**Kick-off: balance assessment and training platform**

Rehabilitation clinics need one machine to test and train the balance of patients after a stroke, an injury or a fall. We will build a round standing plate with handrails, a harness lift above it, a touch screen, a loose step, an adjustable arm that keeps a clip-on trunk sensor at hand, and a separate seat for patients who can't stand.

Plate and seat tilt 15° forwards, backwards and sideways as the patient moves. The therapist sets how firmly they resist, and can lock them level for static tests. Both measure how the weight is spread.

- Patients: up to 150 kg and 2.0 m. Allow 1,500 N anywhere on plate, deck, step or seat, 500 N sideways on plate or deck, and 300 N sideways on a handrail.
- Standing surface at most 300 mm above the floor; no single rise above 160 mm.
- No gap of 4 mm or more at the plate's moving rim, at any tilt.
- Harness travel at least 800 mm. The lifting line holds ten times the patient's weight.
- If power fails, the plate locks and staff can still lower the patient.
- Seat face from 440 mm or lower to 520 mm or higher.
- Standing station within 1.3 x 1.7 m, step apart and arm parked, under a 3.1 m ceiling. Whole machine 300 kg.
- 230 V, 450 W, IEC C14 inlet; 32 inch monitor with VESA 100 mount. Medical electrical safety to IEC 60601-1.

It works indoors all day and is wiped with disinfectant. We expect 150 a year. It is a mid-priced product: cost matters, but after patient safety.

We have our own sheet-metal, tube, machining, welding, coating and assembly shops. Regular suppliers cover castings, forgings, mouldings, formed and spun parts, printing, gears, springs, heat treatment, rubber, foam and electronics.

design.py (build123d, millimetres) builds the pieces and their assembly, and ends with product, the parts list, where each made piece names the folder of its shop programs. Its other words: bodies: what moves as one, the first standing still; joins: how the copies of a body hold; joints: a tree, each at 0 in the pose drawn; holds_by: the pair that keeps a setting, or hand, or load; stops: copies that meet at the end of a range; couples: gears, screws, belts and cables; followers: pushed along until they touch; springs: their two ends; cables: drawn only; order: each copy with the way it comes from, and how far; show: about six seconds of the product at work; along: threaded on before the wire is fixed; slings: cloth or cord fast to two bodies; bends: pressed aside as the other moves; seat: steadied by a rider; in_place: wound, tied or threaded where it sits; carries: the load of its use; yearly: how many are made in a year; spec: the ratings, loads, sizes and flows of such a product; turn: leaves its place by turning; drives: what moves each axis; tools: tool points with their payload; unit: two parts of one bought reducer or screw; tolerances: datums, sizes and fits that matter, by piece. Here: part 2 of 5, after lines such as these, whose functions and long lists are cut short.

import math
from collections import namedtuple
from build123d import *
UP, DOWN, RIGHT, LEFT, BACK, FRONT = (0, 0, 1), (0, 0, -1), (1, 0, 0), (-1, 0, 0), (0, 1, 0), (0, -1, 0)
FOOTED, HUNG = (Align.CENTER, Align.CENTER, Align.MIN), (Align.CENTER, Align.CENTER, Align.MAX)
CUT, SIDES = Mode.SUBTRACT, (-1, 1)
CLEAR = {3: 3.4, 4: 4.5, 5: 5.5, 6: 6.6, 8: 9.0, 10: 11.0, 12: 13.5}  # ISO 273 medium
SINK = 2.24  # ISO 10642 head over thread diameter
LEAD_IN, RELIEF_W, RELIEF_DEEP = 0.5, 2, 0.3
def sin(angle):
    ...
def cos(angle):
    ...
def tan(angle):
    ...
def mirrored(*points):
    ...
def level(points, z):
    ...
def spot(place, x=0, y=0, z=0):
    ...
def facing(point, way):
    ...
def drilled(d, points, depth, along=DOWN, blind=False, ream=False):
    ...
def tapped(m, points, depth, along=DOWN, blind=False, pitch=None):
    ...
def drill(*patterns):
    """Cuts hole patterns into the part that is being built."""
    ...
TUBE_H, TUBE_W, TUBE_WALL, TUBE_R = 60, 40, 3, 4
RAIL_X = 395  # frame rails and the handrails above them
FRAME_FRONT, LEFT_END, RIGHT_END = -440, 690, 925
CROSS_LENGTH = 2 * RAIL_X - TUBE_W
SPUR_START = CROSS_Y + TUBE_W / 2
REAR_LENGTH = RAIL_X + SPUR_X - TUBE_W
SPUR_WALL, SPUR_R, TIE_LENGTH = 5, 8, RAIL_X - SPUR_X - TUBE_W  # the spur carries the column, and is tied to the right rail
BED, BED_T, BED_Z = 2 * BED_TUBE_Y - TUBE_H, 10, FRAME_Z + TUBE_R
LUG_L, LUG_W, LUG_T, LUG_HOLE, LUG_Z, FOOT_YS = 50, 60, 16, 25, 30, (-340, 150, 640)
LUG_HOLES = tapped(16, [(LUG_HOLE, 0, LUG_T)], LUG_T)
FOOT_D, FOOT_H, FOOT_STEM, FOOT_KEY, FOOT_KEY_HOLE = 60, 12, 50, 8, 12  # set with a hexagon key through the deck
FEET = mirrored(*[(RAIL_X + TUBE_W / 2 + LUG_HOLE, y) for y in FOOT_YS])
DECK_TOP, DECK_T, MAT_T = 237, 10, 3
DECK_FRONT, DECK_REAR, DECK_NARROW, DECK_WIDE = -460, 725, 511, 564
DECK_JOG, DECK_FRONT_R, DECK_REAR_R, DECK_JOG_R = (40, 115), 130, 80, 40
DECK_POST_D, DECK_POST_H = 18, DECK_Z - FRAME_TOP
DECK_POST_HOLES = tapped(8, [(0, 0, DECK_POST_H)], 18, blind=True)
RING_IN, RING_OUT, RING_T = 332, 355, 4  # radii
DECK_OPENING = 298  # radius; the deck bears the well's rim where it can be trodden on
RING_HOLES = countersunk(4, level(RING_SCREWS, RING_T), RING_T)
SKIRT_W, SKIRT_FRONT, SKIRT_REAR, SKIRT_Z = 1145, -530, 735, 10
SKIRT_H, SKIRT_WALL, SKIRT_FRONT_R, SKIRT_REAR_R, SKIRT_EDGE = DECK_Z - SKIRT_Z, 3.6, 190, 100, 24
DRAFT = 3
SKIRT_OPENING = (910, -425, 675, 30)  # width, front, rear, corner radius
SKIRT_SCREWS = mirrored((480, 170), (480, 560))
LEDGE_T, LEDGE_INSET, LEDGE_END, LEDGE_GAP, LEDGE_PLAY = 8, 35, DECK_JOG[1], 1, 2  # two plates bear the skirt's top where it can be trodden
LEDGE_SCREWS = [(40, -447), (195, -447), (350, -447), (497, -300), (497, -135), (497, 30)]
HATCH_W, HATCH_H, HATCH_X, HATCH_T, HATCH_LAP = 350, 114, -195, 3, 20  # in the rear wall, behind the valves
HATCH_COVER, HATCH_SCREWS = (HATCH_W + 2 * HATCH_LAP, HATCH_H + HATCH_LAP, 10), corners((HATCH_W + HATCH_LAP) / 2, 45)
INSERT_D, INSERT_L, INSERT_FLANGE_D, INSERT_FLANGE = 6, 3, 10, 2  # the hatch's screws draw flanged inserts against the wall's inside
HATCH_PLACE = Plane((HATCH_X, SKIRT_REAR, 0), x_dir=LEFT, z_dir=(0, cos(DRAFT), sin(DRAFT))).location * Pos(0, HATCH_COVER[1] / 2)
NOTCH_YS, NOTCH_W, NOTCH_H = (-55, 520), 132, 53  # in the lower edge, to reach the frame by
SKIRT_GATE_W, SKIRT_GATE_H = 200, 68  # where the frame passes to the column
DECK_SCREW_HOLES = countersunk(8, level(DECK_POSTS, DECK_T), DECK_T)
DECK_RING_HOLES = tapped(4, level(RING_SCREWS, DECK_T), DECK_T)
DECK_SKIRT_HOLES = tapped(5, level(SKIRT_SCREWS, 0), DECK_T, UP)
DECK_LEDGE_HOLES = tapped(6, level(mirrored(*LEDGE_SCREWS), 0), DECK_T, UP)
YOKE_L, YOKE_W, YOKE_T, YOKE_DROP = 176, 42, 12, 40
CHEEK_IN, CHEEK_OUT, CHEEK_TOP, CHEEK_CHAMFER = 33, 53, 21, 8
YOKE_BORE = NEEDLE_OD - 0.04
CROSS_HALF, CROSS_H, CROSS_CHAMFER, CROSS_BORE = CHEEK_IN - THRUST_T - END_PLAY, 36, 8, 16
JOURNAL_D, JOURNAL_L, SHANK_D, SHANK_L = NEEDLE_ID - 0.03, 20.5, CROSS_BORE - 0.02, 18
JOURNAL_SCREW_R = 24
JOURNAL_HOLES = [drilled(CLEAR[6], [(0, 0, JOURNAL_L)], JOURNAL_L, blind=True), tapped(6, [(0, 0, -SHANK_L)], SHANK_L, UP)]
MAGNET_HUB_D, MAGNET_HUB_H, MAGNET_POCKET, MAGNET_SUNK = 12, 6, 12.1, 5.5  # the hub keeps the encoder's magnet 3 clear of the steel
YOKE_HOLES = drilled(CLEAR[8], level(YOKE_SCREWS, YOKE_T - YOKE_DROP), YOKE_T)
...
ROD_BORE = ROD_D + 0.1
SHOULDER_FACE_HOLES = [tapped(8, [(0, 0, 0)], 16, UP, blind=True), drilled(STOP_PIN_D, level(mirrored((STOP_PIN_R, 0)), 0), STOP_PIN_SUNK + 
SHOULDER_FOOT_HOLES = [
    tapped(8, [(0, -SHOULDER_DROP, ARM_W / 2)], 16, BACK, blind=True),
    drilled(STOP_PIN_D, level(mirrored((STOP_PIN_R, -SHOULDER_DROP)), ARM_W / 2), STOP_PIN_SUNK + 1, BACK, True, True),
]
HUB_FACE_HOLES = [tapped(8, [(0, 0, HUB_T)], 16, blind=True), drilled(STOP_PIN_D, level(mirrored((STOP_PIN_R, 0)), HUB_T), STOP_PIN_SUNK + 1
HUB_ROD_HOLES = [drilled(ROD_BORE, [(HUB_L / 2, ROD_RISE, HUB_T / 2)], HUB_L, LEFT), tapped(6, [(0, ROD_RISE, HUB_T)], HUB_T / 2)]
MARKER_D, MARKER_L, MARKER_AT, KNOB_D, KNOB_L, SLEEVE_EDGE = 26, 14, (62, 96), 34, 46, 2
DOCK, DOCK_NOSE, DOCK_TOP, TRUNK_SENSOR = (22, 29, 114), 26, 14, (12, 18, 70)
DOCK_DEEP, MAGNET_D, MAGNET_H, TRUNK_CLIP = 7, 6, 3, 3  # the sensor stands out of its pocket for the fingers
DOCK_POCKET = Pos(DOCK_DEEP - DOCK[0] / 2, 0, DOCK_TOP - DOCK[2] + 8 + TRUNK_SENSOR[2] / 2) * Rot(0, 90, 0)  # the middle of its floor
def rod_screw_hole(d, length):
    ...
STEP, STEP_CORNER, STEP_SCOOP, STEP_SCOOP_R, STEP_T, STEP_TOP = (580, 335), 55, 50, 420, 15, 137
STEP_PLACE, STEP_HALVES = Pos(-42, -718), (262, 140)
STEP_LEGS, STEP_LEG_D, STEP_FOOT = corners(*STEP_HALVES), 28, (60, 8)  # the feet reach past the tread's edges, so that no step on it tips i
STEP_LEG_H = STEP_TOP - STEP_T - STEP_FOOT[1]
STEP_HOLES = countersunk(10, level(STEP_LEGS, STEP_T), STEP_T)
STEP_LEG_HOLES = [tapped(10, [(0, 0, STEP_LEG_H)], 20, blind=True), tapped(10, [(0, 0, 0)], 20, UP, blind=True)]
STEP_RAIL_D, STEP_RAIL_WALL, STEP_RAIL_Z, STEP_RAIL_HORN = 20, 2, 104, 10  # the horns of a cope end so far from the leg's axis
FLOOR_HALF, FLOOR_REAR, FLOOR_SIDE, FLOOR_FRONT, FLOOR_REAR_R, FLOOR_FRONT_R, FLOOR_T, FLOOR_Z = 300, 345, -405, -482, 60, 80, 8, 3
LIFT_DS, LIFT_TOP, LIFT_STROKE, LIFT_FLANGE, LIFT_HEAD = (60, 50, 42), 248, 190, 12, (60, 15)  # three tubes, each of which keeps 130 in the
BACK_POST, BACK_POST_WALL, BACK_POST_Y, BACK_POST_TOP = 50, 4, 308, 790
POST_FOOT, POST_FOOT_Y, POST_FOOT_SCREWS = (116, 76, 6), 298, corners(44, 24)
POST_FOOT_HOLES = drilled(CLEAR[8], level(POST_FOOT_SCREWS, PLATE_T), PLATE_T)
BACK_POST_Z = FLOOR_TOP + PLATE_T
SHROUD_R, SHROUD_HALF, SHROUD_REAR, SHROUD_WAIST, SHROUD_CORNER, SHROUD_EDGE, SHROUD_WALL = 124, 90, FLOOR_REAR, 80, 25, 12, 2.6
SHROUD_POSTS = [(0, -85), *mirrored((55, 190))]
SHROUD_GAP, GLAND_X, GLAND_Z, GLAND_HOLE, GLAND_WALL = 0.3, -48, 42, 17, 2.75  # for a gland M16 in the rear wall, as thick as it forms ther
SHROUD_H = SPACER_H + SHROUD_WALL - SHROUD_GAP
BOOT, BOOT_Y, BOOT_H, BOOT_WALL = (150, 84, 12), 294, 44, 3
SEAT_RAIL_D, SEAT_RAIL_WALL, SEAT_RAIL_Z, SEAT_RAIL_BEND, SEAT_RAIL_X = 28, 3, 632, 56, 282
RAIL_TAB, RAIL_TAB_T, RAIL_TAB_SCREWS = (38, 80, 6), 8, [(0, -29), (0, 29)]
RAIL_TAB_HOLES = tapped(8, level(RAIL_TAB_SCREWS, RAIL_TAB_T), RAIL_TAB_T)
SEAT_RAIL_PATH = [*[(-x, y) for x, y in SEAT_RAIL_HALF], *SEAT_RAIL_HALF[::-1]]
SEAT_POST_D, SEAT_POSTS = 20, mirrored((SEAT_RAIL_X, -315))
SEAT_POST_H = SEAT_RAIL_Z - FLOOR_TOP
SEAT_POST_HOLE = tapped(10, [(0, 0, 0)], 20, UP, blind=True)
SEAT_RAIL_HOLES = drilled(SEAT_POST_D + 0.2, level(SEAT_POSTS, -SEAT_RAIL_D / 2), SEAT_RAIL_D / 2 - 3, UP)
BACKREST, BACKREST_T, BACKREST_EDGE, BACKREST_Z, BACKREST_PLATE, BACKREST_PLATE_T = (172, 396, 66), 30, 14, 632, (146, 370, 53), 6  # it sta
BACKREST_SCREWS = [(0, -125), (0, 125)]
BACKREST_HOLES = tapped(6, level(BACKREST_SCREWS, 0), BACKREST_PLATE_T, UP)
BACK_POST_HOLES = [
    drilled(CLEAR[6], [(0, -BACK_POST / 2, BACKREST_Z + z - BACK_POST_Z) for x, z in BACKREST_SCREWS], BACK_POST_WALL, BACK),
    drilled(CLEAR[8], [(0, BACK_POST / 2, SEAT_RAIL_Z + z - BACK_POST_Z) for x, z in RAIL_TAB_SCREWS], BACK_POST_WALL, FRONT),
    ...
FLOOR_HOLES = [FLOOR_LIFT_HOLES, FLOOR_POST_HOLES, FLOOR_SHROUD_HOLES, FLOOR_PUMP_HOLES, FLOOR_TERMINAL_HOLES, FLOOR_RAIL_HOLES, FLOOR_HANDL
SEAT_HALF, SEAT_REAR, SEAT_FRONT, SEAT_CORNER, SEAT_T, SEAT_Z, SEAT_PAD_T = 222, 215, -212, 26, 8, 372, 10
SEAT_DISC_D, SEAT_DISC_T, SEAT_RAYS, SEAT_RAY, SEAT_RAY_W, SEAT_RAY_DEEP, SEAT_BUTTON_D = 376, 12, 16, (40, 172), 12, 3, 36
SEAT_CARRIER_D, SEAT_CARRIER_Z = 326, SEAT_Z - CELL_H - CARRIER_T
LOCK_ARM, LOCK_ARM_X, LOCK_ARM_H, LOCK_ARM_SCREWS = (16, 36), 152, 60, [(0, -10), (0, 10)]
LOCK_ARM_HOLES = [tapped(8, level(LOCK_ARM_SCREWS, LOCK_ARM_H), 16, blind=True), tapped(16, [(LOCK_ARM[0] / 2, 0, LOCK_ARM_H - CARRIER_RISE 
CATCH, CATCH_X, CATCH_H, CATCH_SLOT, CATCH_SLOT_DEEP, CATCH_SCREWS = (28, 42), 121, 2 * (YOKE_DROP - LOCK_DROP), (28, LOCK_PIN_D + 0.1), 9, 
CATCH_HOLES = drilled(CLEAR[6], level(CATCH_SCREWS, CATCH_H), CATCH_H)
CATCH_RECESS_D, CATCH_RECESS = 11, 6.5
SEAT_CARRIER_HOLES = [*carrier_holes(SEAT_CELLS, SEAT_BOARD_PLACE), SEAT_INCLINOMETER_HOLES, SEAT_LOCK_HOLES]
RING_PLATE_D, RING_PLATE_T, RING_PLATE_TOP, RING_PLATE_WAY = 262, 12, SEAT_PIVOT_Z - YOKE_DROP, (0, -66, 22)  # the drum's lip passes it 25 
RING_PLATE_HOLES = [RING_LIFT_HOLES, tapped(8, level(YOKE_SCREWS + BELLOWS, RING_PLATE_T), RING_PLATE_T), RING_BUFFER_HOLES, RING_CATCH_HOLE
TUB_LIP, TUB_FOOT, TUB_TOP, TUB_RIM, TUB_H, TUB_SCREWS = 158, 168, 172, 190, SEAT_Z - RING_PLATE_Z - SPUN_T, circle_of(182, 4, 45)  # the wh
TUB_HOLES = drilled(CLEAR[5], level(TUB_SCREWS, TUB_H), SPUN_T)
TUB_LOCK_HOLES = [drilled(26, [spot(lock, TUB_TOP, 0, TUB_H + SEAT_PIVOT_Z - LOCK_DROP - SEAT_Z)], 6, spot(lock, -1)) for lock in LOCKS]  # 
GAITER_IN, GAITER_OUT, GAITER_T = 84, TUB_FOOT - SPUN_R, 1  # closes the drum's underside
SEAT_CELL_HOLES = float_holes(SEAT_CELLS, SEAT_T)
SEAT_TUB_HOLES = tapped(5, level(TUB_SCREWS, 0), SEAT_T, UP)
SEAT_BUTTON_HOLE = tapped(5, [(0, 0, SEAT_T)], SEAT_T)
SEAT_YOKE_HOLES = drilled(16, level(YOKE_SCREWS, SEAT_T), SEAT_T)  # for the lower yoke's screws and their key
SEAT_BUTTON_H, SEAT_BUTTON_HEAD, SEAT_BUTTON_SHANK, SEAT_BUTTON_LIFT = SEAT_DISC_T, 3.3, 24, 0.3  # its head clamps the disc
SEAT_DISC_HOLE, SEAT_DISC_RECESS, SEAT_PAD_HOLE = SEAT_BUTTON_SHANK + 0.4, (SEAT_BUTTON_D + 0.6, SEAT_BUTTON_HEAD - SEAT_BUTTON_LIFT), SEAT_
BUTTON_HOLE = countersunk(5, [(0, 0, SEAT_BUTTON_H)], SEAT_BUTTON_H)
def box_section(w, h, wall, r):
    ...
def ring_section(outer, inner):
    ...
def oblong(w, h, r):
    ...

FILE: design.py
def prism(section, length, *holes):
    with BuildPart() as part:
        extrude(section, length, dir=UP)
        drill(*holes)
    return part.part


def turned(*profile):
    """A solid of revolution about z, from (diameter, z) corners."""
    with BuildPart() as part:
        with BuildSketch(Plane.XZ):
            Polygon(*[(d / 2, z) for d, z in profile], align=None)
        revolve(axis=Axis.Z)
    return part.part


def bent(section, path, radius, plane=Plane.XZ):
    """A section swept through corners that lie in one plane, all bent to one radius."""
    with BuildPart() as part:
        with BuildLine(plane) as line:
            FilletPolyline(*path, radius=radius)
        route = line.wire()
        sweep(Plane(route @ 0, x_dir=plane.z_dir, z_dir=route % 0) * section, route)
    return part.part


def spun(line, *holes):
    """Sheet laid on the outside of a mandrel's line."""
    with BuildPart() as part:
        with BuildSketch(Plane.XZ):
            add(Face(line.offset_2d(SPUN_T, side=Side.RIGHT, closed=True)))
        revolve(axis=Axis.Z)
        drill(*holes)
    return part.part


def drawn(outline, height, edge):
    """The solid of a vacuum forming: drafted walls and a round shoulder."""
    with BuildPart() as part:
        extrude(outline, height, dir=UP, taper=DRAFT)
        fillet(part.faces().sort_by(Axis.Z)[-1].edges(), edge)
    return part.part


def channel(half, depth, t, r):
    """The section of a folded channel: its web's outside on y = 0, its legs toward +y."""
    with BuildSketch() as section:
        with Locations((0, depth)):
            RectangleRounded(2 * half, 2 * depth, r + t)
            RectangleRounded(2 * (half - t), 2 * (depth - t), r, mode=CUT)
            Rectangle(3 * half, 2 * depth, align=(Align.CENTER, Align.MIN), mode=CUT)
    return section.sketch


def relief(d, way):
    """A round undercut on a shank that leaves its shoulder at z = 0, for the quench and the grinding wheel."""
    with BuildPart() as groove:
        with BuildSketch(Plane.XZ):
            with Locations((d / 2 - RELIEF_DEEP + RELIEF_W, way * RELIEF_W / 2)):
                SlotOverall(2 * RELIEF_W, RELIEF_W)
        revolve(axis=Axis.Z)
    return groove.part


def arc_slots(middle, start, end):
    """The tracks of two opposite stop pins, the first from one angle to another."""
    with BuildSketch() as tracks:
        for turn in (0, 180):
            with BuildLine(mode=Mode.PRIVATE) as line:
                CenterArc(middle, STOP_PIN_R, start + turn, end - start)
            SlotArc(line.edge(), ARC_W)
    return tracks.sketch


# ======== Base frame

def frame_tube(length):
    return prism(box_section(TUBE_W, TUBE_H, TUBE_WALL, TUBE_R), length)


def make_left_rail():
    return frame_tube(LEFT_END - FRAME_FRONT)


def make_right_rail():
    return frame_tube(RIGHT_END - FRAME_FRONT)


def make_spur():
    return prism(box_section(TUBE_W, TUBE_H, SPUR_WALL, SPUR_R), RIGHT_END - SPUR_START)


def make_tie_tube():
    return frame_tube(TIE_LENGTH)


def make_cross_tube():
    return frame_tube(CROSS_LENGTH)


def make_rear_tube():
    return frame_tube(REAR_LENGTH)


def make_bed_plate():
    with BuildPart() as part:
        with BuildSketch():
            RectangleRounded(BED - 100, BED, 10)
            Circle(15, mode=CUT)  # vents and drains the pedestal
        extrude(amount=BED_T)
        drill(BED_HOLES)
    return part.part


def make_foot_lug():
    with BuildPart() as part:
        with BuildSketch() as plan:
            Rectangle(LUG_L, LUG_W, align=(Align.MIN, Align.CENTER))
            fillet(plan.vertices().group_by(Axis.X)[-1], 15)
        extrude(amount=LUG_T)
        drill(LUG_HOLES)
    return part.part


def make_deck_post():
    return prism(ring_section(DECK_POST_D, 0), DECK_POST_H, DECK_POST_HOLES)


def make_stop_post():
    return prism(ring_section(STOP_POST_D, 0), STOP_POST_H, STOP_POST_HOLES)


def socket(size):
    with BuildPart() as part:
        Cylinder(size[0] / 2, SOCKET_H, align=FOOTED)
        drill(socket_bore(size))
        with BuildSketch(Plane.YZ):
            with Locations((0, SOCKET_H)):
                SlotOverall(2 * SOCKET_SLIT_L, SOCKET_SLIT, rotation=90)
        extrude(amount=size[0], both=True, mode=CUT)
    return part.part


def make_leg_socket():
    return socket(LEG_SOCKET)


def make_post_socket():
    return socket(POST_SOCKET)


def make_pedestal():
    return prism(box_section(BOX, BOX, BOX_WALL, BOX_R), PEDESTAL_H)


def make_pedestal_plate():
    return prism(oblong(*PEDESTAL_PLATE), PLATE_T, PEDESTAL_HOLES)


def make_valve_tray():
    return prism(oblong(*TRAY), TRAY_T, TRAY_HOLES)


# ======== Deck and base covers

def deck_plan(opening):
    half = [(DECK_NARROW, DECK_FRONT), (DECK_NARROW, DECK_JOG[0]), (DECK_WIDE, DECK_JOG[1]), (DECK_WIDE, DECK_REAR)]
    with BuildSketch() as plan:
        Polygon(*half, *[(-x, y) for x, y in half[::-1]], align=None)
        fillet(plan.vertices().filter_by_position(Axis.Y, *DECK_JOG), DECK_JOG_R)
        fillet(plan.vertices().group_by(Axis.Y)[0], DECK_FRONT_R)
        fillet(plan.vertices().group_by(Axis.Y)[-1], DECK_REAR_R)
        Circle(opening, mode=CUT)
        for y, size in ((LEG_Y, LEG_SOCKET), (POST_Y, POST_SOCKET)):
            with Locations(*mirrored((RAIL_X, y))):
                Circle(size[0] / 2 + 2, mode=CUT)
    return plan.sketch


def make_deck():
    return prism(deck_plan(DECK_OPENING), DECK_T, DECK_SCREW_HOLES, DECK_RING_HOLES, DECK_SKIRT_HOLES, DECK_LEDGE_HOLES, drilled(FOOT_KEY_HOLE, level(FEET, DECK_T), DECK_T))


def make_deck_mat():
    return prism(deck_plan(RING_OUT + 0.5), MAT_T)


def make_surround_ring():
    return prism(ring_section(2 * RING_OUT, 2 * RING_IN), RING_T, RING_HOLES)


def well_line():
    """A flared foot, a wall that closes in on a sphere about the pivot, and a flat rim."""
    middle = PIVOT_Z - WELL_Z
    with BuildLine() as line:
        foot = FilletPolyline((WELL_LIP, 0), (WELL_FOOT, 0), (WELL_R, middle - WELL_DROP), (WELL_R, middle), radius=SPUN_R)
        wall = RadiusArc(foot @ 1, (math.sqrt(WELL_R**2 - (WELL_H - middle) ** 2), WELL_H), -WELL_R)
        Line(wall @ 1, (WELL_RIM, WELL_H))
        fillet(line.vertices().group_by(Axis.Y)[-1].sort_by(Axis.X)[0], SPUN_R)
    return line.wire()


def make_well():
    return spun(well_line(), WELL_HOLES)


def skirt_body(inset):
    with BuildSketch() as plan:
        with Locations((0, (SKIRT_FRONT + SKIRT_REAR) / 2)):
            Rectangle(SKIRT_W - 2 * inset, SKIRT_REAR - SKIRT_FRONT - 2 * inset)
        fillet(plan.vertices().group_by(Axis.Y)[0], SKIRT_FRONT_R - inset)
        fillet(plan.vertices().group_by(Axis.Y)[-1], SKIRT_REAR_R - inset)
    return drawn(plan.sketch, SKIRT_H - inset, SKIRT_EDGE - inset)


def skirt_opening():
    width, front, rear, corner = SKIRT_OPENING
    with BuildSketch() as opening:
        with Locations((0, (front + rear) / 2)):
            RectangleRounded(width, rear - front, corner)
    return opening.sketch


SKIRT_HOLES = [  # with play for the plastic to grow
    drilled(CLEAR[6], level(SKIRT_SCREWS, SKIRT_H), SKIRT_WALL),
    drilled(CLEAR[6] + LEDGE_PLAY, level(mirrored(*LEDGE_SCREWS), SKIRT_H), SKIRT_WALL),
]
SKIRT_HATCH_HOLES = drilled(INSERT_D, [spot(HATCH_PLACE, x, y) for x, y in HATCH_SCREWS], SKIRT_WALL, (0, -cos(DRAFT), -sin(DRAFT)))


def make_base_skirt():
    with BuildPart() as part:
        add(skirt_body(0))
        add(skirt_body(SKIRT_WALL), mode=CUT)
        extrude(skirt_opening(), SKIRT_H, dir=UP, mode=CUT)
        with Locations(*[(0, y) for y in NOTCH_YS]):
            Box(2 * SKIRT_W, NOTCH_W, NOTCH_H, align=FOOTED, mode=CUT)
        with Locations((COLUMN_X, SKIRT_REAR)):
            Box(SKIRT_GATE_W, 40, SKIRT_GATE_H, align=FOOTED, mode=CUT)
        with Locations((HATCH_X, SKIRT_REAR)):
            Box(HATCH_W, 40, HATCH_H, align=FOOTED, mode=CUT)
        drill(*SKIRT_HOLES, SKIRT_HATCH_HOLES)
    return part.part


def make_hatch_cover():
    return prism(oblong(*HATCH_COVER), HATCH_T, drilled(5, level(HATCH_SCREWS, HATCH_T), HATCH_T))


LEDGE_HOLES = drilled(CLEAR[6], level(LEDGE_SCREWS, LEDGE_T), LEDGE_T)


def make_ledge_plate():
    with BuildPart() as part:
        with BuildSketch() as plan:
            with Locations((LEDGE_GAP / 2, LEDGE_END)):
                Rectangle((SKIRT_W - LEDGE_GAP) / 2 - LEDGE_INSET, LEDGE_END - SKIRT_FRONT - LEDGE_INSET, align=(Align.MIN, Align.MAX))
            fillet(plan.vertices().group_by(Axis.Y)[0].sort_by(Axis.X)[-1], SKIRT_FRONT_R - LEDGE_INSET)
            add(skirt_opening(), mode=CUT)
        extrude(amount=LEDGE_T)
        drill(LEDGE_HOLES)
    return part.part


# ======== Universal joint

def make_yoke():
    with BuildPart() as part:
        with Locations((0, 0, -YOKE_DROP)):
            Box(YOKE_L, YOKE_W, YOKE_T, align=FOOTED)
            with GridLocations(CHEEK_IN + CHEEK_OUT, 0, 2, 1):
                Box(CHEEK_OUT - CHEEK_IN, YOKE_W, YOKE_DROP + CHEEK_TOP, align=FOOTED)
        chamfer(part.edges().filter_by(Axis.X).group_by(Axis.Z)[-1], CHEEK_CHAMFER)
        Cylinder(YOKE_BORE / 2, 2 * CHEEK_OUT, rotation=(0, 90, 0), mode=CUT)
        mouths = part.edges().filter_by(GeomType.CIRCLE).group_by(Axis.X)
        chamfer(mouths[0] + mouths[-1], LEAD_IN)
        drill(YOKE_HOLES, YOKE_SENSOR_HOLES)
    return part.part


def cross_plan():
    with BuildSketch() as plan:
        Rectangle(2 * CROSS_HALF, 2 * CROSS_HALF)
        chamfer(plan.vertices(), CROSS_CHAMFER)
    return plan.sketch


CROSS_HOLES = [
    drilled(CROSS_BORE, [(CROSS_HALF, 0, 0)], 2 * CROSS_HALF, LEFT, ream=True),
    drilled(CROSS_BORE, [(0, CROSS_HALF, 0)], 2 * CROSS_HALF, FRONT, ream=True),
]
CROSS_SCREW_HOLES = [
    tapped(6, [(side * JOURNAL_SCREW_R, 0, CROSS_H / 2) for side in SIDES], (CROSS_H - CROSS_BORE) / 2 + 1),
    tapped(6, [(0, side * JOURNAL_SCREW_R, -CROSS_H / 2) for side in SIDES], (CROSS_H - CROSS_BORE) / 2 + 1, UP),
]


def make_cross_block():
    with BuildPart() as part:
        extrude(cross_plan(), CROSS_H / 2, both=True)
        drill(*CROSS_HOLES, *CROSS_SCREW_HOLES)
    return part.part


def make_journal():
    with BuildPart() as part:
        Cylinder(JOURNAL_D / 2, JOURNAL_L, align=FOOTED)
        Cylinder(SHANK_D / 2, SHANK_L, align=HUNG)
        ends = part.edges().filter_by(GeomType.CIRCLE).group_by(Axis.Z)
        chamfer(ends[0] + ends[-1], 2 * LEAD_IN)
        add(relief(SHANK_D, -1), mode=CUT)
        with Locations((0, 0, JOURNAL_L)):
            Cylinder(MAGNET_POCKET / 2, MAGNET_SUNK, align=HUNG, mode=CUT)
        drill(*JOURNAL_HOLES)
    return part.part


# ======== Standing plate

def carrier(d, holes, *windows):
    with BuildPart() as part:
        with BuildSketch():
            Circle(d / 2)
            for window in windows:
                RectangleRounded(*window, mode=CUT)
        extrude(amount=CARRIER_T)
        drill(*holes)
    return part.part


def make_carrier():
    return carrier(CARRIER_D, CARRIER_HOLES, WINDOW)


def make_strike_pad():
    with BuildPart() as part:
        Cylinder(PAD_D / 2, PAD_T, align=HUNG)
        Cylinder(PAD_SHANK_D / 2, PAD_SHANK, align=FOOTED)
        ends = part.edges().filter_by(GeomType.CIRCLE).group_by(Axis.Z)
        chamfer(ends[0] + ends[-1], LEAD_IN)
        add(relief(PAD_SHANK_D, 1), mode=CUT)
    return part.part


def make_ram_cap():
    stud_top = -CAP_T - CAP_SPIGOT
    with BuildPart() as part:
        Cylinder(CAP_D / 2, CAP_T, align=HUNG)
        with Locations((0, 0, -CAP_CROWN)):
            Sphere(CAP_CROWN, mode=Mode.INTERSECT)
        with Locations((0, 0, -CAP_T)):
            Cylinder(CAP_SPIGOT_D / 2, CAP_SPIGOT, align=HUNG)
        with Locations((0, 0, stud_top)):
            Cylinder(CAP_RELIEF_D / 2, CAP_RELIEF, align=HUNG)
        with Locations((0, 0, stud_top - CAP_RELIEF)):
            Cylinder(CAP_STUD / 2, CAP_STUD_L - CAP_RELIEF, align=HUNG)
        chamfer(part.edges().group_by(Axis.Z)[0], 2 * LEAD_IN)
    return part.part


def make_centring_spring():
    return prism(ring_section(CAP_D, CAP_D - 2 * SPRING_WIRE), SPRING_FITTED)


def make_stop_ring():
    return prism(ring_section(2 * STOP_OUT, 2 * STOP_IN), STOP_T, STOP_HOLES)


def make_stop_pad():
    return prism(ring_section(2 * STOP_OUT, 2 * STOP_IN), STOP_PAD_T)


def float_recesses(holes):
    return drilled(FLOAT_RECESS_D, holes.points, holes.depth - FLOAT_FLOOR)


def make_disc():
    with BuildPart() as part:
        Cylinder(DISC_D / 2, DISC_T, align=FOOTED)
        with Locations((0, 0, PIVOT_Z - DISC_Z)):
            Sphere(APRON_R, mode=Mode.INTERSECT)
        drill(DISC_CELL_HOLES, float_recesses(DISC_CELL_HOLES), DISC_APRON_HOLES)
    return part.part


TREAD_HOLES = drilled(FLOAT_RECESS_D, [spot(cell, z=TREAD_T) for cell in CELLS], TREAD_T)  # let the disc's screws out


def make_tread():
    with BuildPart() as part:
        Cylinder(TREAD_D / 2, TREAD_T, align=FOOTED)
        with BuildSketch(Plane.XY.offset(TREAD_T)):
            for count, start in ((RAYS, RAY_FROM), (TICKS, TICK_FROM)):
                with PolarLocations((start + TICK_TO) / 2, count):
                    SlotCenterToCenter(TICK_TO - start, MARK_W)
        extrude(amount=-MARK_DEEP, mode=CUT)
        drill(TREAD_HOLES)
    return part.part


def apron_line():
    r, middle = APRON_R - SPUN_T, DISC_Z - PIVOT_Z - SPUN_T
    with BuildLine() as line:
        flange = Line((APRON_HOLE, 0), (math.sqrt(r**2 - middle**2), 0))
        ThreePointArc(flange @ 1, (r, middle), (math.sqrt(r**2 - APRON_DROP**2), middle + APRON_DROP))
        fillet(line.vertices().group_by(Axis.Y)[0].sort_by(Axis.X)[-1], APRON_BEND)
    return line.wire()


def make_disc_apron():
    return spun(apron_line(), APRON_HOLES)


def board(size, screws):
    return prism(oblong(*size, BOARD_CORNER), BOARD_T, drilled(3.2, level(screws, BOARD_T), BOARD_T))


def make_sensor_board():
    return board(SENSOR_BOARD, SENSOR_BOARD_SCREWS)


def make_control_board():
    return board(CONTROL_BOARD, CONTROL_BOARD_SCREWS)


# ======== Valves

def make_valve_block():
    with BuildPart() as part:
        Box(*BLOCK, align=FOOTED)
        drill(SPOOL_BORES, BLOCK_SCREW_HOLES, BLOCK_POST_HOLES, *BLOCK_TOP_HOLES, *BLOCK_FRONT_HOLES, *BLOCK_REAR_HOLES, *BLOCK_SIDE_HOLES[0], *BLOCK_SIDE_HOLES[1])
        with Locations(*[facing((x, SPOOL_Y, z), way) for x in CIRCUITS for z, way in ((0, UP), (BLOCK[2], DOWN))]):
            Cone(SPOOL_BORE / 2 + SPOOL_LEAD_IN, SPOOL_BORE / 2, SPOOL_LEAD_IN, align=FOOTED, mode=CUT)  # for the O-rings
    return part.part


def make_throttle_spool():
    with BuildPart() as part:
        Cylinder(SPOOL_STUB_D / 2, SPOOL_STUB, align=FOOTED)
        Cylinder(SPOOL_D / 2, SPOOL_L, align=HUNG)
        ends = part.edges().filter_by(GeomType.CIRCLE).group_by(Axis.Z)
        chamfer(ends[0] + ends[-1], LEAD_IN)
        for z in SEAL_ZS:
            extrude(Plane.XY.offset(z) * ring_section(2 * SPOOL_D, SEAL_GROOVE_D), SEAL_GROOVE_W / 2, both=True, mode=CUT)
        drill(SPOOL_HOLE)
    return part.part

def make_motor_plate():
    with BuildPart() as part:
        with BuildSketch():
            with Locations((0, SPOOL_Y)):
                RectangleRounded(*MOTOR_PLATE)
            with Locations(*[(x, SPOOL_Y) for x in CIRCUITS]):
                Circle(STEPPER_PILOT / 2 + 0.15, mode=CUT)
                with Locations(*STEPPER_SCREWS):
                    Circle(CLEAR[3] / 2, mode=CUT)
            with Locations(*MOTOR_POSTS):
                Circle(CLEAR[4] / 2, mode=CUT)
        extrude(amount=MOTOR_PLATE_T)
    return part.part


# ======== Handrails

def make_handrail():
    return bent(ring_section(RAIL_D, RAIL_D - 2 * RAIL_WALL), RAIL_PATH, RAIL_BEND)


def make_rail_bow():
    return bent(ring_section(RAIL_D, RAIL_D - 2 * RAIL_WALL), BOW_PATH, BOW_BEND, Plane.XY)


def make_rail_post():
    with BuildPart() as part:
        extrude(ring_section(POST_D, POST_D - 2 * RAIL_WALL), POST_H)
        with Locations((0, 0, RAIL_H)):
            Cylinder(RAIL_D / 2, 2 * POST_D, rotation=(90, 0, 0), mode=CUT)
    return part.part


# ======== Column

def column_plate_plan():
    with BuildSketch() as plan:
        RectangleRounded(*COLUMN_PLATE)
        Circle(ROPE_WINDOW / 2, mode=CUT)
        with Locations((SCREEN_ARM_X, 0)):
            Circle(LEAD_WINDOW / 2, mode=CUT)
    return plan.sketch


def make_column_plate():
    return prism(column_plate_plan(), FLANGE_T, COLUMN_PLATE_HOLES)


def make_column_flange():
    return prism(column_plate_plan(), FLANGE_T, *COLUMN_FLANGE_HOLES)


def core_ports():
    """Cut-outs in the core's right leg, as (y, z)."""
    with BuildSketch() as ports:
        with Locations(*[(PORT_Y, z) for z in BUTTON_ZS]):
            Circle(STOP_BUTTON_HOLE / 2)
        with Locations((PORT_Y, INLET_Z)):
            RectangleRounded(*INLET_CUTOUT, 2)
        with Locations(*[(PORT_Y, z) for z in SOCKET_ZS]):
            Circle(SEAT_SOCKET_HOLE / 2)
    return ports.sketch


def make_column_core():
    with BuildPart() as part:
        extrude(Pos(0, -CORE_Y, CORE_Z) * channel(CORE_HALF, 2 * CORE_Y, CORE_T, CORE_BEND), CORE_TOP - CORE_Z, dir=UP)
        extrude(Plane.YZ.offset(CORE_HALF) * core_ports(), CORE_T, dir=LEFT, mode=CUT)
        drill(CORE_UNIT_HOLES, CORE_WINCH_HOLES, CORE_ARM_HOLES, CORE_BOARD_HOLES, CORE_EARTH_HOLES, CORE_PORT_HOLES, *CORE_SIDE_HOLES)
    return part.part


def housing_ports():
    """Notches in the rear housing's right edge, as (y, z)."""
    with BuildSketch() as ports:
        for z, half, length in HOUSING_PORTS:
            with Locations((0, z)):
                RectangleRounded(2 * (PORT_Y + half), length, 5)
    return ports.sketch


def front_openings():
    """The gate for the frame, the window for the arm's bracket and the earth stud's hole, as (x, z)."""
    with BuildSketch() as openings:
        with Locations((0, HOUSING_GATE_TOP)):
            RectangleRounded(HOUSING_GATE_W, 2 * HOUSING_GATE_TOP, 3, align=(Align.CENTER, Align.MAX))
        with Locations((ARM_X - COLUMN_X, BRACKET_TOP - BRACKET_H / 2)):
            RectangleRounded(ARM_W + 3, BRACKET_H + 3, 1)
        with Locations((HOUSING_STUD_X, BOND_Z)):
            Circle(STUD_D / 2)
    return openings.sketch


def rear_openings():
    with BuildSketch() as openings:
        with Locations(*[(0, z) for z in VENT_ZS]), GridLocations(0, VENT_STEP, 1, VENT_ROWS):
            SlotOverall(*VENT)
        with Locations((HOUSING_STUD_X, BOND_Z)):
            Circle(STUD_D / 2)
    return openings.sketch


def housing(end, openings):
    """Half of the column's housing: end is -1 in front and 1 behind."""
    section = channel(HOUSING_W / 2, HOUSING_D / 2 - SEAM / 2, HOUSING_T, HOUSING_R - HOUSING_T)
    with BuildPart() as part:
        extrude(Rot(0, 0, 90 + 90 * end) * Pos(0, -HOUSING_D / 2, HOUSING_Z) * section, HOUSING_TOP - HOUSING_Z, dir=UP)
        extrude(Plane.XZ * openings, HOUSING_D, dir=(0, end, 0), mode=CUT)
        if end > 0:
            extrude(Plane.YZ * housing_ports(), HOUSING_W, dir=RIGHT, mode=CUT)
        drill(drilled(HOUSING_HOLE, [(-HOUSING_W / 2, end * HOUSING_SCREW_Y, z) for z in HOUSING_SCREW_ZS], HOUSING_W, RIGHT))
    return part.part


def make_front_housing():
    return housing(-1, front_openings())


def make_rear_housing():
    return housing(1, rear_openings())


def collar_body(inset):
    lean = math.degrees(math.atan2(HOUSING_W - COLLAR_TOP[0], 2 * COLLAR_H))
    foot, top = inset / cos(lean), inset * tan(45 - lean / 2)
    with BuildPart() as part:
        with BuildSketch():
            RectangleRounded(HOUSING_W - 2 * foot, HOUSING_D - 2 * foot, HOUSING_R - foot)
        with BuildSketch(Plane.XY.offset(COLLAR_H - inset)):
            RectangleRounded(COLLAR_TOP[0] - 2 * top, COLLAR_TOP[1] - 2 * top, COLLAR_TOP[2] - top)
        loft()
        fillet(part.faces().sort_by(Axis.Z)[-1].edges(), 7 - inset)
    return part.part


def collar_openings():
    with BuildSketch() as openings:
        RectangleRounded(BOX + 2 * COLLAR_GAP, BOX + 2 * COLLAR_GAP, BOX_R + COLLAR_GAP, rotation=-SLEW)
        with Locations((SCREEN_ARM_X, 0)):
            Circle(SCREEN_ARM_D / 2 + COLLAR_GAP)
    return openings.sketch


def collar_holes(end):
    return drilled(CLEAR[5], [(x, y, COLLAR_H) for x, y in COLLAR_SCREWS if y * end > 0], COLLAR_WALL)


def collar(end):
    with BuildPart() as part:
        add(collar_body(0))
        add(collar_body(COLLAR_WALL), mode=CUT)
        extrude(collar_openings(), COLLAR_H, dir=UP, mode=CUT)
        split(bisect_by=Plane((0, end * SEAM / 2, 0), z_dir=(0, end, 0)))
        split(bisect_by=Plane.XY.offset(SEAM))
        drill(collar_holes(end))
    return part.part


def make_front_collar():
    return collar(-1)


def make_rear_collar():
    return collar(1)


# ======== Winch, mast and harness

def make_winch_cheek():
    with BuildPart() as part:
        with BuildSketch(Plane.XZ) as section:
            with Locations((-WINCH_RISE, 0)):
                Rectangle(WINCH_RISE + WINCH_NOSE, WINCH_T, align=Align.MIN)
                Rectangle(WINCH_T, WINCH_FOOT, align=Align.MIN)
            fillet(section.vertices().sort_by_distance((WINCH_T - WINCH_RISE, WINCH_T))[0], WINCH_BEND)
            fillet(section.vertices().sort_by_distance((-WINCH_RISE, 0))[0], WINCH_BEND + WINCH_T)
        extrude(amount=WINCH_H / 2, both=True)
        fillet(part.edges().filter_by(Axis.Z).group_by(Axis.X)[-1], WINCH_CORNER)
        drill(drilled(WINCH_HOLE, [(0, 0, WINCH_T)], WINCH_T), WINCH_FACE_HOLES, WINCH_FOOT_HOLES)
    return part.part


def make_rope_drum():
    with BuildPart() as part:
        Cylinder(DRUM_FLANGE_D / 2, DRUM_L)
        chamfer(part.edges().filter_by(GeomType.CIRCLE), 1)
        extrude(ring_section(2 * DRUM_FLANGE_D, DRUM_D), DRUM_L / 2 - DRUM_FLANGE, both=True, mode=CUT)
        Cylinder(DRUM_BORE / 2, DRUM_L, mode=CUT)
        with Locations(*[facing((0, 0, side * DRUM_WEB / 2), (0, 0, side)) for side in SIDES]):
            Cylinder(DRUM_HOLLOW / 2, DRUM_L, align=FOOTED, mode=CUT)
        drill(*DRUM_HOLES)
    return part.part


def make_mast():
    with BuildPart() as part:
        add(bent(box_section(BOX, BOX, BOX_WALL, BOX_R), MAST_PATH, MAST_BEND))
        with BuildSketch(Plane.XZ):
            with BuildLine(mode=Mode.PRIVATE) as knee:
                ThreePointArc(*KNEE_SLOT_PATH)
            SlotArc(knee.edge(), SLOT_CUTTER)
            SlotCenterPoint((Vector(TIP_SLOT_PATH[0]) + Vector(TIP_SLOT_PATH[1])) / 2, TIP_SLOT_PATH[1], SLOT_CUTTER)
        extrude(amount=SLOT_W / 2, both=True, mode=CUT)
        drill(MAST_PIN_HOLES, MAST_VENT, *MAST_HEAD_HOLES)
    return part.part


def make_sheave():
    root = SHEAVE_PITCH_R - ROPE_D / 2
    with BuildPart() as part:
        Cylinder(SHEAVE_R, SHEAVE_W)
        chamfer(part.edges().filter_by(GeomType.CIRCLE), 1)
        with BuildSketch(Plane.XZ):
            with Locations((root + SHEAVE_W / 2, 0)):
                SlotOverall(SHEAVE_W, SHEAVE_GROOVE)
        revolve(axis=Axis.Z, mode=CUT)
        Cylinder(SHEAVE_EYE / 2, SHEAVE_W, mode=CUT)
        with Locations(*[facing((0, 0, side * SHEAVE_W / 2), (0, 0, side)) for side in SIDES]):
            Cylinder(SHEAVE_SEAT / 2, BEARING_W, align=HUNG, mode=CUT)
            Cone(SHEAVE_SEAT / 2, SHEAVE_SEAT / 2 + LEAD_IN, LEAD_IN, align=HUNG, mode=CUT)
    return part.part


def make_sheave_bush():
    with BuildPart() as part:
        Cylinder(BUSH_D / 2, BUSH_L, align=HUNG)
        chamfer(part.edges().group_by(Axis.Z)[0], LEAD_IN)
        Cylinder(BUSH_FLANGE_D / 2, BUSH_FLANGE, align=FOOTED)
        Hole(BUSH_BORE / 2)
    return part.part


def make_sheave_pin():
    with BuildPart() as part:
        Cylinder(PIN_D / 2, PIN_GRIP + PIN_GROOVE_W + PIN_TAIL, align=HUNG)
        Cylinder(PIN_HEAD_D / 2, PIN_HEAD, align=FOOTED)
        ends = part.edges().filter_by(GeomType.CIRCLE).group_by(Axis.Z)
        chamfer(ends[0] + ends[-1], LEAD_IN)
        extrude(Plane.XY.offset(-PIN_GRIP) * ring_section(PIN_HEAD_D, PIN_GROOVE_D), PIN_GROOVE_W, dir=DOWN, mode=CUT)
    return part.part


def make_boom_head():
    roof, saddle, inside = SHEAVE_OFFSET + BOX / 2 + 0.3, 3, BOX / 2 - BOX_WALL - 0.4
    with BuildPart() as part:
        with Locations(TIP_CAP_PLACE):
            Cylinder(NECK_R, 80, align=HUNG)
            Cylinder(NECK_R - NECK_WALL, 80, align=HUNG, mode=CUT)
        split(bisect_by=Plane.XY.offset(roof + 1))
        with BuildSketch(Plane.XY.offset(roof)):
            with Locations((BOOM_PAST - 40, 0)):
                RectangleRounded(90, BOX - 2 * BOX_R + 4, 5)
        extrude(amount=saddle)
        with BuildSketch(Plane.YZ.offset(BOOM_PAST)):
            with Locations((0, SHEAVE_OFFSET + 1)):
                RectangleRounded(BOX, BOX + 2, BOX_R)
            SlotOverall(2 * SHEAVE_R + 6, SLOT_W, rotation=90, mode=CUT)
        extrude(amount=5)
        with BuildSketch(Plane(Rot(0, BOOM_RISE, 0))):
            with Locations((KEEPER_FROM, 0)):
                Rectangle(SHEAVE_R + KEEPER_GAP + KEEPER_W - KEEPER_FROM, SLOT_W + 2 * KEEPER_W, align=(Align.MIN, Align.CENTER))
                Rectangle(SHEAVE_R + KEEPER_GAP - KEEPER_FROM, SLOT_W, align=(Align.MIN, Align.CENTER), mode=CUT)
        extrude(amount=KEEPER_H / 2, both=True)
        with Locations(*[(BOOM_PAST, side * (inside - 6), HEAD_SCREW[1]) for side in SIDES]):
            Box(42, 12, 24, align=(Align.MAX, Align.CENTER, Align.CENTER))  # tongues inside the tube
        drill(drilled(3.3, [(HEAD_SCREW[0], -BOX / 2, HEAD_SCREW[1])], BOX, BACK))
    return part.part


def make_tip_cap():
    with BuildPart() as part:
        with BuildSketch():
            Ellipse(*TIP_CAP)
        extrude(amount=TIP_CAP_T)
        fillet(part.edges().group_by(Axis.Z)[-1], TIP_CAP_T / 2)
        Cylinder(NECK_R - NECK_WALL - 0.3, 4, align=HUNG)
        with Locations((0, 0, -4)):
            Cylinder(NECK_R - 2 * NECK_WALL, TIP_CAP_T, align=FOOTED, mode=CUT)
    return part.part


def make_screen_arm():
    return bent(ring_section(SCREEN_ARM_D, SCREEN_ARM_D - 2 * SCREEN_ARM_WALL), SCREEN_ARM_PATH, SCREEN_ARM_BEND)


def make_screen_plate():
    return prism(oblong(SCREEN_PLATE, SCREEN_PLATE, 10), SCREEN_PLATE_T, drilled(CLEAR[4], level(VESA, SCREEN_PLATE_T), SCREEN_PLATE_T))


def make_harness_bar():
    with BuildPart() as part:
        extrude(Plane((0, 0, 0), x_dir=FRONT, z_dir=RIGHT) * channel(BAR_HALF, BAR_H, BAR_T, BAR_BEND), BAR_L / 2, both=True)
        drill(drilled(CLEAR[12], [(0, 0, 0)], BAR_T), BAR_COVER_HOLES, *BAR_CLIP_HOLES)
    return part.part


def make_spreader_plate():
    return prism(ring_section(SPREADER_D, CLEAR[12]), SPREADER_T)


def bar_cover_body(inset):
    length, width, corner = BAR_COVER
    return drawn(oblong(length - 2 * inset, width - 2 * inset, corner - inset), BAR_COVER_H - inset, BAR_COVER_EDGE - inset)


BAR_COVER_SCREW_HOLES = drilled(CLEAR[5], level(BAR_COVER_SCREWS, BAR_COVER_H), BAR_COVER_WALL)
BAR_COVER_SWIVEL_HOLE = drilled(SWIVEL_D + 2, [(0, 0, BAR_COVER_H)], BAR_COVER_WALL)


def make_bar_cover():
    with BuildPart() as part:
        add(bar_cover_body(0))
        add(bar_cover_body(BAR_COVER_WALL), mode=CUT)
        drill(BAR_COVER_SCREW_HOLES, BAR_COVER_SWIVEL_HOLE)
    return part.part


# ======== Sensor arm

def make_arm_pad():
    return prism(oblong(*ARM_PAD), ARM_PAD_T, ARM_PAD_HOLES)


def bracket_plan():
    with BuildSketch() as plan:
        Circle(ARM_W / 2)
        Rectangle(ARM_W, BRACKET_L, align=(Align.CENTER, Align.MIN))
    return plan.sketch


SWING_TRACK = ((0, 0), 90 + SWING_RANGE[0], 90 + SWING_RANGE[1])
LIFT_TRACK = ((0, 0), LIFT_RANGE[0] - LINK_RISE, LIFT_RANGE[1] - LINK_RISE)
NOD_TRACK = ((LINK_L, 0), -LINK_RISE - ROD_DIP - NOD_RANGE[1], -LINK_RISE - ROD_DIP - NOD_RANGE[0])


def make_arm_bracket():
    with BuildPart() as part:
        extrude(bracket_plan(), BRACKET_H, dir=DOWN)
        extrude(arc_slots(*SWING_TRACK), ARC_DEEP, dir=DOWN, mode=CUT)
        drill(drilled(PIVOT_HOLE, [(0, 0, 0)], BRACKET_H), BRACKET_SCREW_HOLES)
    return part.part


def shoulder_plan():
    with BuildSketch() as plan:
        Circle(ARM_W / 2)
        Rectangle(ARM_W, SHOULDER_DROP, align=(Align.CENTER, Align.MAX))
    return plan.sketch


def make_arm_shoulder():
    return prism(shoulder_plan(), ARM_W, *SHOULDER_FACE_HOLES, *SHOULDER_FOOT_HOLES)


def link_plan():
    with BuildSketch() as plan:
        with Locations((LINK_L / 2, 0)):
            Rectangle(LINK_L, LINK_W)
        with Locations((0, 0), (LINK_L, 0)):
            Circle(ARM_W / 2)
        fillet(plan.vertices().filter_by(lambda corner: abs(abs(corner.Y) - LINK_W / 2) < 0.01), ARM_W / 2)
    return plan.sketch


LINK_HOLES = drilled(PIVOT_HOLE, [(0, 0, LINK_T), (LINK_L, 0, LINK_T)], LINK_T)


def make_arm_link():
    with BuildPart() as part:
        extrude(link_plan(), LINK_T, dir=UP)
        extrude(Plane.XY.offset(LINK_T) * arc_slots(*LIFT_TRACK), ARC_DEEP, dir=DOWN, mode=CUT)
        extrude(arc_slots(*NOD_TRACK), ARC_DEEP, dir=UP, mode=CUT)
        drill(LINK_HOLES)
    return part.part


def hub_plan():
    under = ROD_RISE - HUB_H / 2
    with BuildSketch() as plan:
        Circle(ARM_W / 2)
        Rectangle(ARM_W, ROD_RISE, align=(Align.CENTER, Align.MIN))
        with Locations((0, ROD_RISE)):
            RectangleRounded(HUB_L, HUB_H, 4)
        fillet([v for v in plan.vertices() if abs(v.Y - under) < 0.1 and abs(v.X) < ARM_W / 2 + 0.1], 7)
    return plan.sketch


def make_head_hub():
    return prism(hub_plan(), HUB_T, *HUB_FACE_HOLES, *HUB_ROD_HOLES)


def make_friction_washer():
    return prism(ring_section(ARM_W, CLEAR[8]), FRICTION_T, drilled(ARC_W, level(mirrored((STOP_PIN_R, 0)), FRICTION_T), FRICTION_T))


def make_head_rod():
    return prism(ring_section(ROD_D, 0), ROD_REAR + ROD_FRONT)


def rod_sleeve(d, length):
    with BuildPart() as part:
        Cylinder(d / 2, length, align=FOOTED)
        chamfer(part.edges().filter_by(GeomType.CIRCLE), SLEEVE_EDGE)
        Hole(ROD_BORE / 2)
        drill(rod_screw_hole(d, length))
    return part.part


def make_rod_marker():
    return rod_sleeve(MARKER_D, MARKER_L)


def make_rod_grip():
    return rod_sleeve(KNOB_D, KNOB_L)


def make_sensor_dock():
    with BuildPart() as part:
        with Locations((0, 0, DOCK_TOP)):
            Box(*DOCK, align=HUNG)
            with Locations((DOCK_NOSE / 2, 0)):
                Box(DOCK[0] + DOCK_NOSE, DOCK[1], 2.5 * DOCK_TOP, align=HUNG)
        fillet(part.edges().filter_by(Axis.Y), 4)
        with Locations(Rot(0, 90 + ROD_DIP, 0)):
            Cylinder(ROD_D / 2 + 0.15, DOCK[0] + 2 * DOCK_NOSE, align=FOOTED, mode=CUT)
            with Locations((0, 0, DOCK_NOSE / 2)):
                Cylinder(1.65, DOCK[1], rotation=(-90, 0, 0), align=FOOTED, mode=CUT)
        with Locations((-DOCK[0] / 2, 0, DOCK_TOP - DOCK[2] + 8)):
            Box(DOCK_DEEP, TRUNK_SENSOR[1] + 0.6, TRUNK_SENSOR[2] + 0.6, align=(Align.MIN, Align.CENTER, Align.MIN), mode=CUT)
        with Locations(DOCK_POCKET):
            Cylinder(MAGNET_D / 2 + 0.15, MAGNET_H, align=FOOTED, mode=CUT)
    return part.part


# ======== Step

def step_plan():
    with BuildSketch() as plan:
        RectangleRounded(*STEP, STEP_CORNER)
        with Locations((0, STEP_SCOOP - STEP[1] / 2 - STEP_SCOOP_R)):
            Circle(STEP_SCOOP_R, mode=CUT)
        fillet(plan.vertices().group_by(Axis.Y)[0].sort_by(Axis.X)[1:3], 2 * STEP_CORNER)
    return plan.sketch


def make_step_plate():
    return prism(step_plan(), STEP_T, STEP_HOLES)


def make_step_mat():
    return prism(step_plan(), MAT_T)


def make_step_leg():
    return prism(ring_section(STEP_LEG_D, 0), STEP_LEG_H, *STEP_LEG_HOLES)


def step_rail_copes(half):
    return drilled(STEP_LEG_D, [(0, -STEP_RAIL_D / 2, z) for z in (-STEP_RAIL_HORN, 2 * half - STEP_RAIL_HORN)], STEP_RAIL_D, BACK)


def step_rail(half):
    return prism(ring_section(STEP_RAIL_D, STEP_RAIL_D - 2 * STEP_RAIL_WALL), 2 * (half - STEP_RAIL_HORN), step_rail_copes(half))


def make_step_long_rail():
    return step_rail(STEP_HALVES[0])


def make_step_short_rail():
    return step_rail(STEP_HALVES[1])


# ======== Seated unit

def make_floor_plate():
    with BuildPart() as part:
        with BuildSketch() as plan:
            with BuildLine():
                sides = Polyline((FLOOR_HALF, FLOOR_SIDE), (FLOOR_HALF, FLOOR_REAR), (-FLOOR_HALF, FLOOR_REAR), (-FLOOR_HALF, FLOOR_SIDE))
                ThreePointArc(sides @ 1, (0, FLOOR_FRONT), sides @ 0)
            make_face()
            fillet(plan.vertices().group_by(Axis.Y)[0], FLOOR_FRONT_R)
            fillet(plan.vertices().group_by(Axis.Y)[-1], FLOOR_REAR_R)
        extrude(amount=FLOOR_T)
        drill(*FLOOR_HOLES)
    return part.part


def make_post_foot():
    vent = drilled(20, [(0, BACK_POST_Y - POST_FOOT_Y, PLATE_T)], PLATE_T)
    return prism(oblong(*POST_FOOT), PLATE_T, POST_FOOT_HOLES, vent)


def make_back_post():
    return prism(box_section(BACK_POST, BACK_POST, BACK_POST_WALL, 2 * BACK_POST_WALL), BACK_POST_TOP - BACK_POST_Z, *BACK_POST_HOLES)


def shroud_body(inset):
    with BuildSketch() as plan:
        Circle(SHROUD_R - inset, mode=Mode.ADD)
        Rectangle(2 * (SHROUD_HALF - inset), SHROUD_REAR - inset, align=(Align.CENTER, Align.MIN))
        fillet(plan.vertices().filter_by_position(Axis.Y, 1, SHROUD_R), SHROUD_WAIST + inset)
        fillet(plan.vertices().group_by(Axis.Y)[-1], SHROUD_CORNER - inset)
    return drawn(plan.sketch, SHROUD_H - inset, SHROUD_EDGE - inset)


def shroud_openings():
    with BuildSketch() as openings:
        Circle(LIFT_DS[0] / 2 + 1.5)
        with Locations((0, BACK_POST_Y)):
            RectangleRounded(BACK_POST + 2, BACK_POST + 2, 7)
    return openings.sketch


SHROUD_HOLES = drilled(CLEAR[5], level(SHROUD_POSTS, SHROUD_H), SHROUD_WALL)
SHROUD_LEAD_HOLE = drilled(GLAND_HOLE, [(GLAND_X, SHROUD_REAR, GLAND_Z - SHROUD_GAP)], 7, FRONT)


def make_seat_shroud():
    with BuildPart() as part:
        add(shroud_body(0))
        add(shroud_body(SHROUD_WALL), mode=CUT)
        extrude(Plane.XY.offset(SHROUD_H / 2) * shroud_openings(), SHROUD_H, dir=UP, mode=CUT)
        drill(SHROUD_HOLES, SHROUD_LEAD_HOLE)
    return part.part


def make_post_boot():
    length, width, corner = BOOT
    with BuildPart() as part:
        with BuildSketch():
            RectangleRounded(*BOOT)
        extrude(amount=BOOT_H)
        fillet(part.faces().sort_by(Axis.Z)[-1].edges(), 2)
        with BuildSketch():
            RectangleRounded(length - 2 * BOOT_WALL, width - 2 * BOOT_WALL, corner - BOOT_WALL)
        extrude(amount=BOOT_H - BOOT_WALL, mode=CUT)
        with BuildSketch():
            with Locations((0, BACK_POST_Y - BOOT_Y)):
                RectangleRounded(BACK_POST + 0.6, BACK_POST + 0.6, 2 * BACK_POST_WALL)
        extrude(amount=BOOT_H, mode=CUT)
        drill(drilled(CLEAR[4], [(0, width / 2, BOOT_H / 2)], BOOT_WALL, FRONT))
    return part.part


def make_ring_plate():
    x, y, d = RING_PLATE_WAY
    return prism(ring_section(RING_PLATE_D, 0), RING_PLATE_T, drilled(d, [(x, y, RING_PLATE_T)], RING_PLATE_T), *RING_PLATE_HOLES)


def make_seat_carrier():
    length, width, corner = WINDOW
    return carrier(SEAT_CARRIER_D, SEAT_CARRIER_HOLES, (length, WINDOW_ARMS[1], corner), (WINDOW_ARMS[0], width, corner / 2))


def make_lock_arm():
    with BuildPart() as part:
        Box(*LOCK_ARM, LOCK_ARM_H, align=FOOTED)
        drill(*LOCK_ARM_HOLES)
    return part.part

def catch_slot():
    with BuildSketch(Plane((CATCH[0] / 2, 0, CATCH_H / 2), x_dir=BACK, z_dir=RIGHT)) as slot:
        SlotOverall(*CATCH_SLOT)
    return slot.sketch


def make_lock_catch():
    with BuildPart() as part:
        Box(*CATCH, CATCH_H, align=FOOTED)
        extrude(catch_slot(), CATCH_SLOT_DEEP, dir=LEFT, mode=CUT)
        drill(CATCH_HOLES, drilled(CATCH_RECESS_D, CATCH_HOLES.points, CATCH_RECESS))
    return part.part


def make_seat_gaiter():
    return prism(ring_section(2 * GAITER_OUT, 2 * GAITER_IN), GAITER_T)


def seat_plan(opening=0):
    with BuildSketch() as plan:
        with Locations((0, SEAT_REAR - SEAT_HALF)):
            Circle(SEAT_HALF)
            Rectangle(2 * SEAT_HALF, SEAT_REAR - SEAT_HALF - SEAT_FRONT, align=(Align.CENTER, Align.MAX))
        split(bisect_by=Plane((0, SEAT_FRONT, 0), z_dir=BACK))
        fillet(plan.vertices().group_by(Axis.Y)[0], SEAT_CORNER)
        if opening:
            Circle(opening / 2, mode=CUT)
    return plan.sketch


def make_seat_plate():
    return prism(seat_plan(), SEAT_T, SEAT_CELL_HOLES, float_recesses(SEAT_CELL_HOLES), SEAT_TUB_HOLES, SEAT_BUTTON_HOLE, SEAT_YOKE_HOLES)


def make_seat_pad():
    return prism(seat_plan(SEAT_PAD_HOLE), SEAT_PAD_T)


def make_seat_disc():
    with BuildPart() as part:
        extrude(ring_section(SEAT_DISC_D, SEAT_DISC_HOLE), SEAT_DISC_T)
        with BuildSketch(Plane.XY.offset(SEAT_DISC_T)):
            with PolarLocations(sum(SEAT_RAY) / 2, SEAT_RAYS):
                SlotCenterToCenter(SEAT_RAY[1] - SEAT_RAY[0], SEAT_RAY_W)
        extrude(amount=-SEAT_RAY_DEEP, mode=CUT)
        with Locations((0, 0, SEAT_DISC_T)):
            Cylinder(SEAT_DISC_RECESS[0] / 2, SEAT_DISC_RECESS[1], align=HUNG, mode=CUT)
    return part.part


def make_seat_button():
    with BuildPart() as part:
        Cylinder(SEAT_BUTTON_SHANK / 2, SEAT_BUTTON_H, align=FOOTED)
        with Locations((0, 0, SEAT_BUTTON_H)):
            Cylinder(SEAT_BUTTON_D / 2, SEAT_BUTTON_HEAD, align=HUNG)
        chamfer(part.edges().group_by(Axis.Z)[-1], LEAD_IN)
        drill(BUTTON_HOLE)
    return part.part


def tub_line():
    with BuildLine() as line:
        FilletPolyline((TUB_LIP, 0), (TUB_FOOT, 0), (TUB_TOP, TUB_H), (TUB_RIM, TUB_H), radius=SPUN_R)
    return line.wire()


def make_seat_drum():
    return spun(tub_line(), TUB_HOLES, *TUB_LOCK_HOLES)


def make_seat_rail():
    with BuildPart() as part:
        add(bent(ring_section(SEAT_RAIL_D, SEAT_RAIL_D - 2 * SEAT_RAIL_WALL), SEAT_RAIL_PATH, SEAT_RAIL_BEND, Plane.XY))
        drill(SEAT_RAIL_HOLES)
    return part.part


def make_rail_tab():
    return prism(oblong(*RAIL_TAB), RAIL_TAB_T, RAIL_TAB_HOLES)


def make_seat_post():
    return prism(ring_section(SEAT_POST_D, 0), SEAT_POST_H, SEAT_POST_HOLE)


def make_backrest_plate():
    return prism(oblong(*BACKREST_PLATE), BACKREST_PLATE_T, BACKREST_HOLES)


def backrest_body():
    return drawn(oblong(*BACKREST), BACKREST_T, BACKREST_EDGE)


def backrest_recess():
    length, width, corner = BACKREST_PLATE
    with BuildPart() as part:
        extrude(oblong(length + 2, width + 2, corner + 1), BACKREST_PLATE_T, taper=DRAFT)
        with Locations(*level(BACKREST_SCREWS, BACKREST_PLATE_T)):
            Cone(6, 5, 4, align=FOOTED)
    return part.part


def make_backrest_pad():
    with BuildPart() as part:
        add(backrest_body())
        add(backrest_recess(), mode=CUT)
    return part.part


# ======== Standard parts

KEY_SIZE = {3: 2.5, 4: 3, 5: 4, 6: 5, 8: 6, 10: 8, 12: 10}
CAP_HEAD = {3: 5.5, 4: 7, 5: 8.5, 6: 10, 8: 13, 10: 16, 12: 18}
BUTTON_HEAD = {3: (5.7, 1.65), 4: (7.6, 2.2), 5: (9.5, 2.75), 6: (10.5, 3.3), 8: (14, 4.4)}
NUT = {5: (8, 4.7), 6: (10, 5.2), 12: (18, 10.8)}


def hexagon(across):
    with BuildSketch() as section:
        RegularPolygon(across / 2, 6, major_radius=False)
    return section.sketch


def screw(m, length, head, key, key_depth):
    """A screw from the (diameter, z) corners of its head, which end on top."""
    with BuildPart() as part:
        add(turned((0, -length), (m - 0.2 * min(m, 6), -length), (m, 0.1 * min(m, 6) - length), *head, (0, head[-1][1])))
        if key:
            extrude(Plane.XY.offset(head[-1][1]) * hexagon(key), key_depth, dir=DOWN, mode=CUT)
    return part.part


def cap_screw(m, length):  # ISO 4762
    d = CAP_HEAD[m]
    return screw(m, length, [(m, 0), (d, 0), (d, 0.9 * m), (d - 0.18 * m, m)], KEY_SIZE[m], 0.55 * m)


def button_screw(m, length):  # ISO 7380
    d, k = BUTTON_HEAD[m]
    return screw(m, length, [(m, 0), (d, 0), (d, 0.15 * k), (0.9 * d, 0.4 * k), (0.68 * d, 0.78 * k), (0.42 * d, k)], 0.6 * m, 0.6 * k)


def sunk_screw(m, length):  # ISO 10642
    return screw(m, length, [(m, (1 - SINK) * m / 2), (SINK * m, 0)], 0.62 * m, 0.4 * m)


def set_screw(m, length):  # ISO 4026
    return screw(m, length, [(m, 0)], m / 2, 0.39 * length)


def tapping_screw(length):
    return turned((0, -length), (0.8, -length), (4.2, 3.4 - length), (4.2, 0), (8, 0), (8, 2), (5.2, 3.5), (0, 3.5))


def nut(m, collar=0):
    across, height = NUT[m]
    with BuildPart() as part:
        extrude(hexagon(across), height)
        Cylinder(0.45 * across, height + collar, align=FOOTED)
        Hole(m / 2)
    return part.part


def hex_spacer(m, length, stud):
    with BuildPart() as part:
        extrude(hexagon(m + 3), length)
        Cylinder(m / 2, stud, align=HUNG)
        drill(drilled(m, [(0, 0, length)], 2 * m))
    return part.part


def clamp_knob(stud):
    with BuildPart() as part:
        add(turned((0, -stud), (8, -stud), (8, 0), (18, 0), (18, 6), (40, 9), (40, 16), (34, 19), (0, 19)))
        with PolarLocations(23, 6):
            Cylinder(5.5, 19, align=FOOTED, mode=CUT)
    return part.part
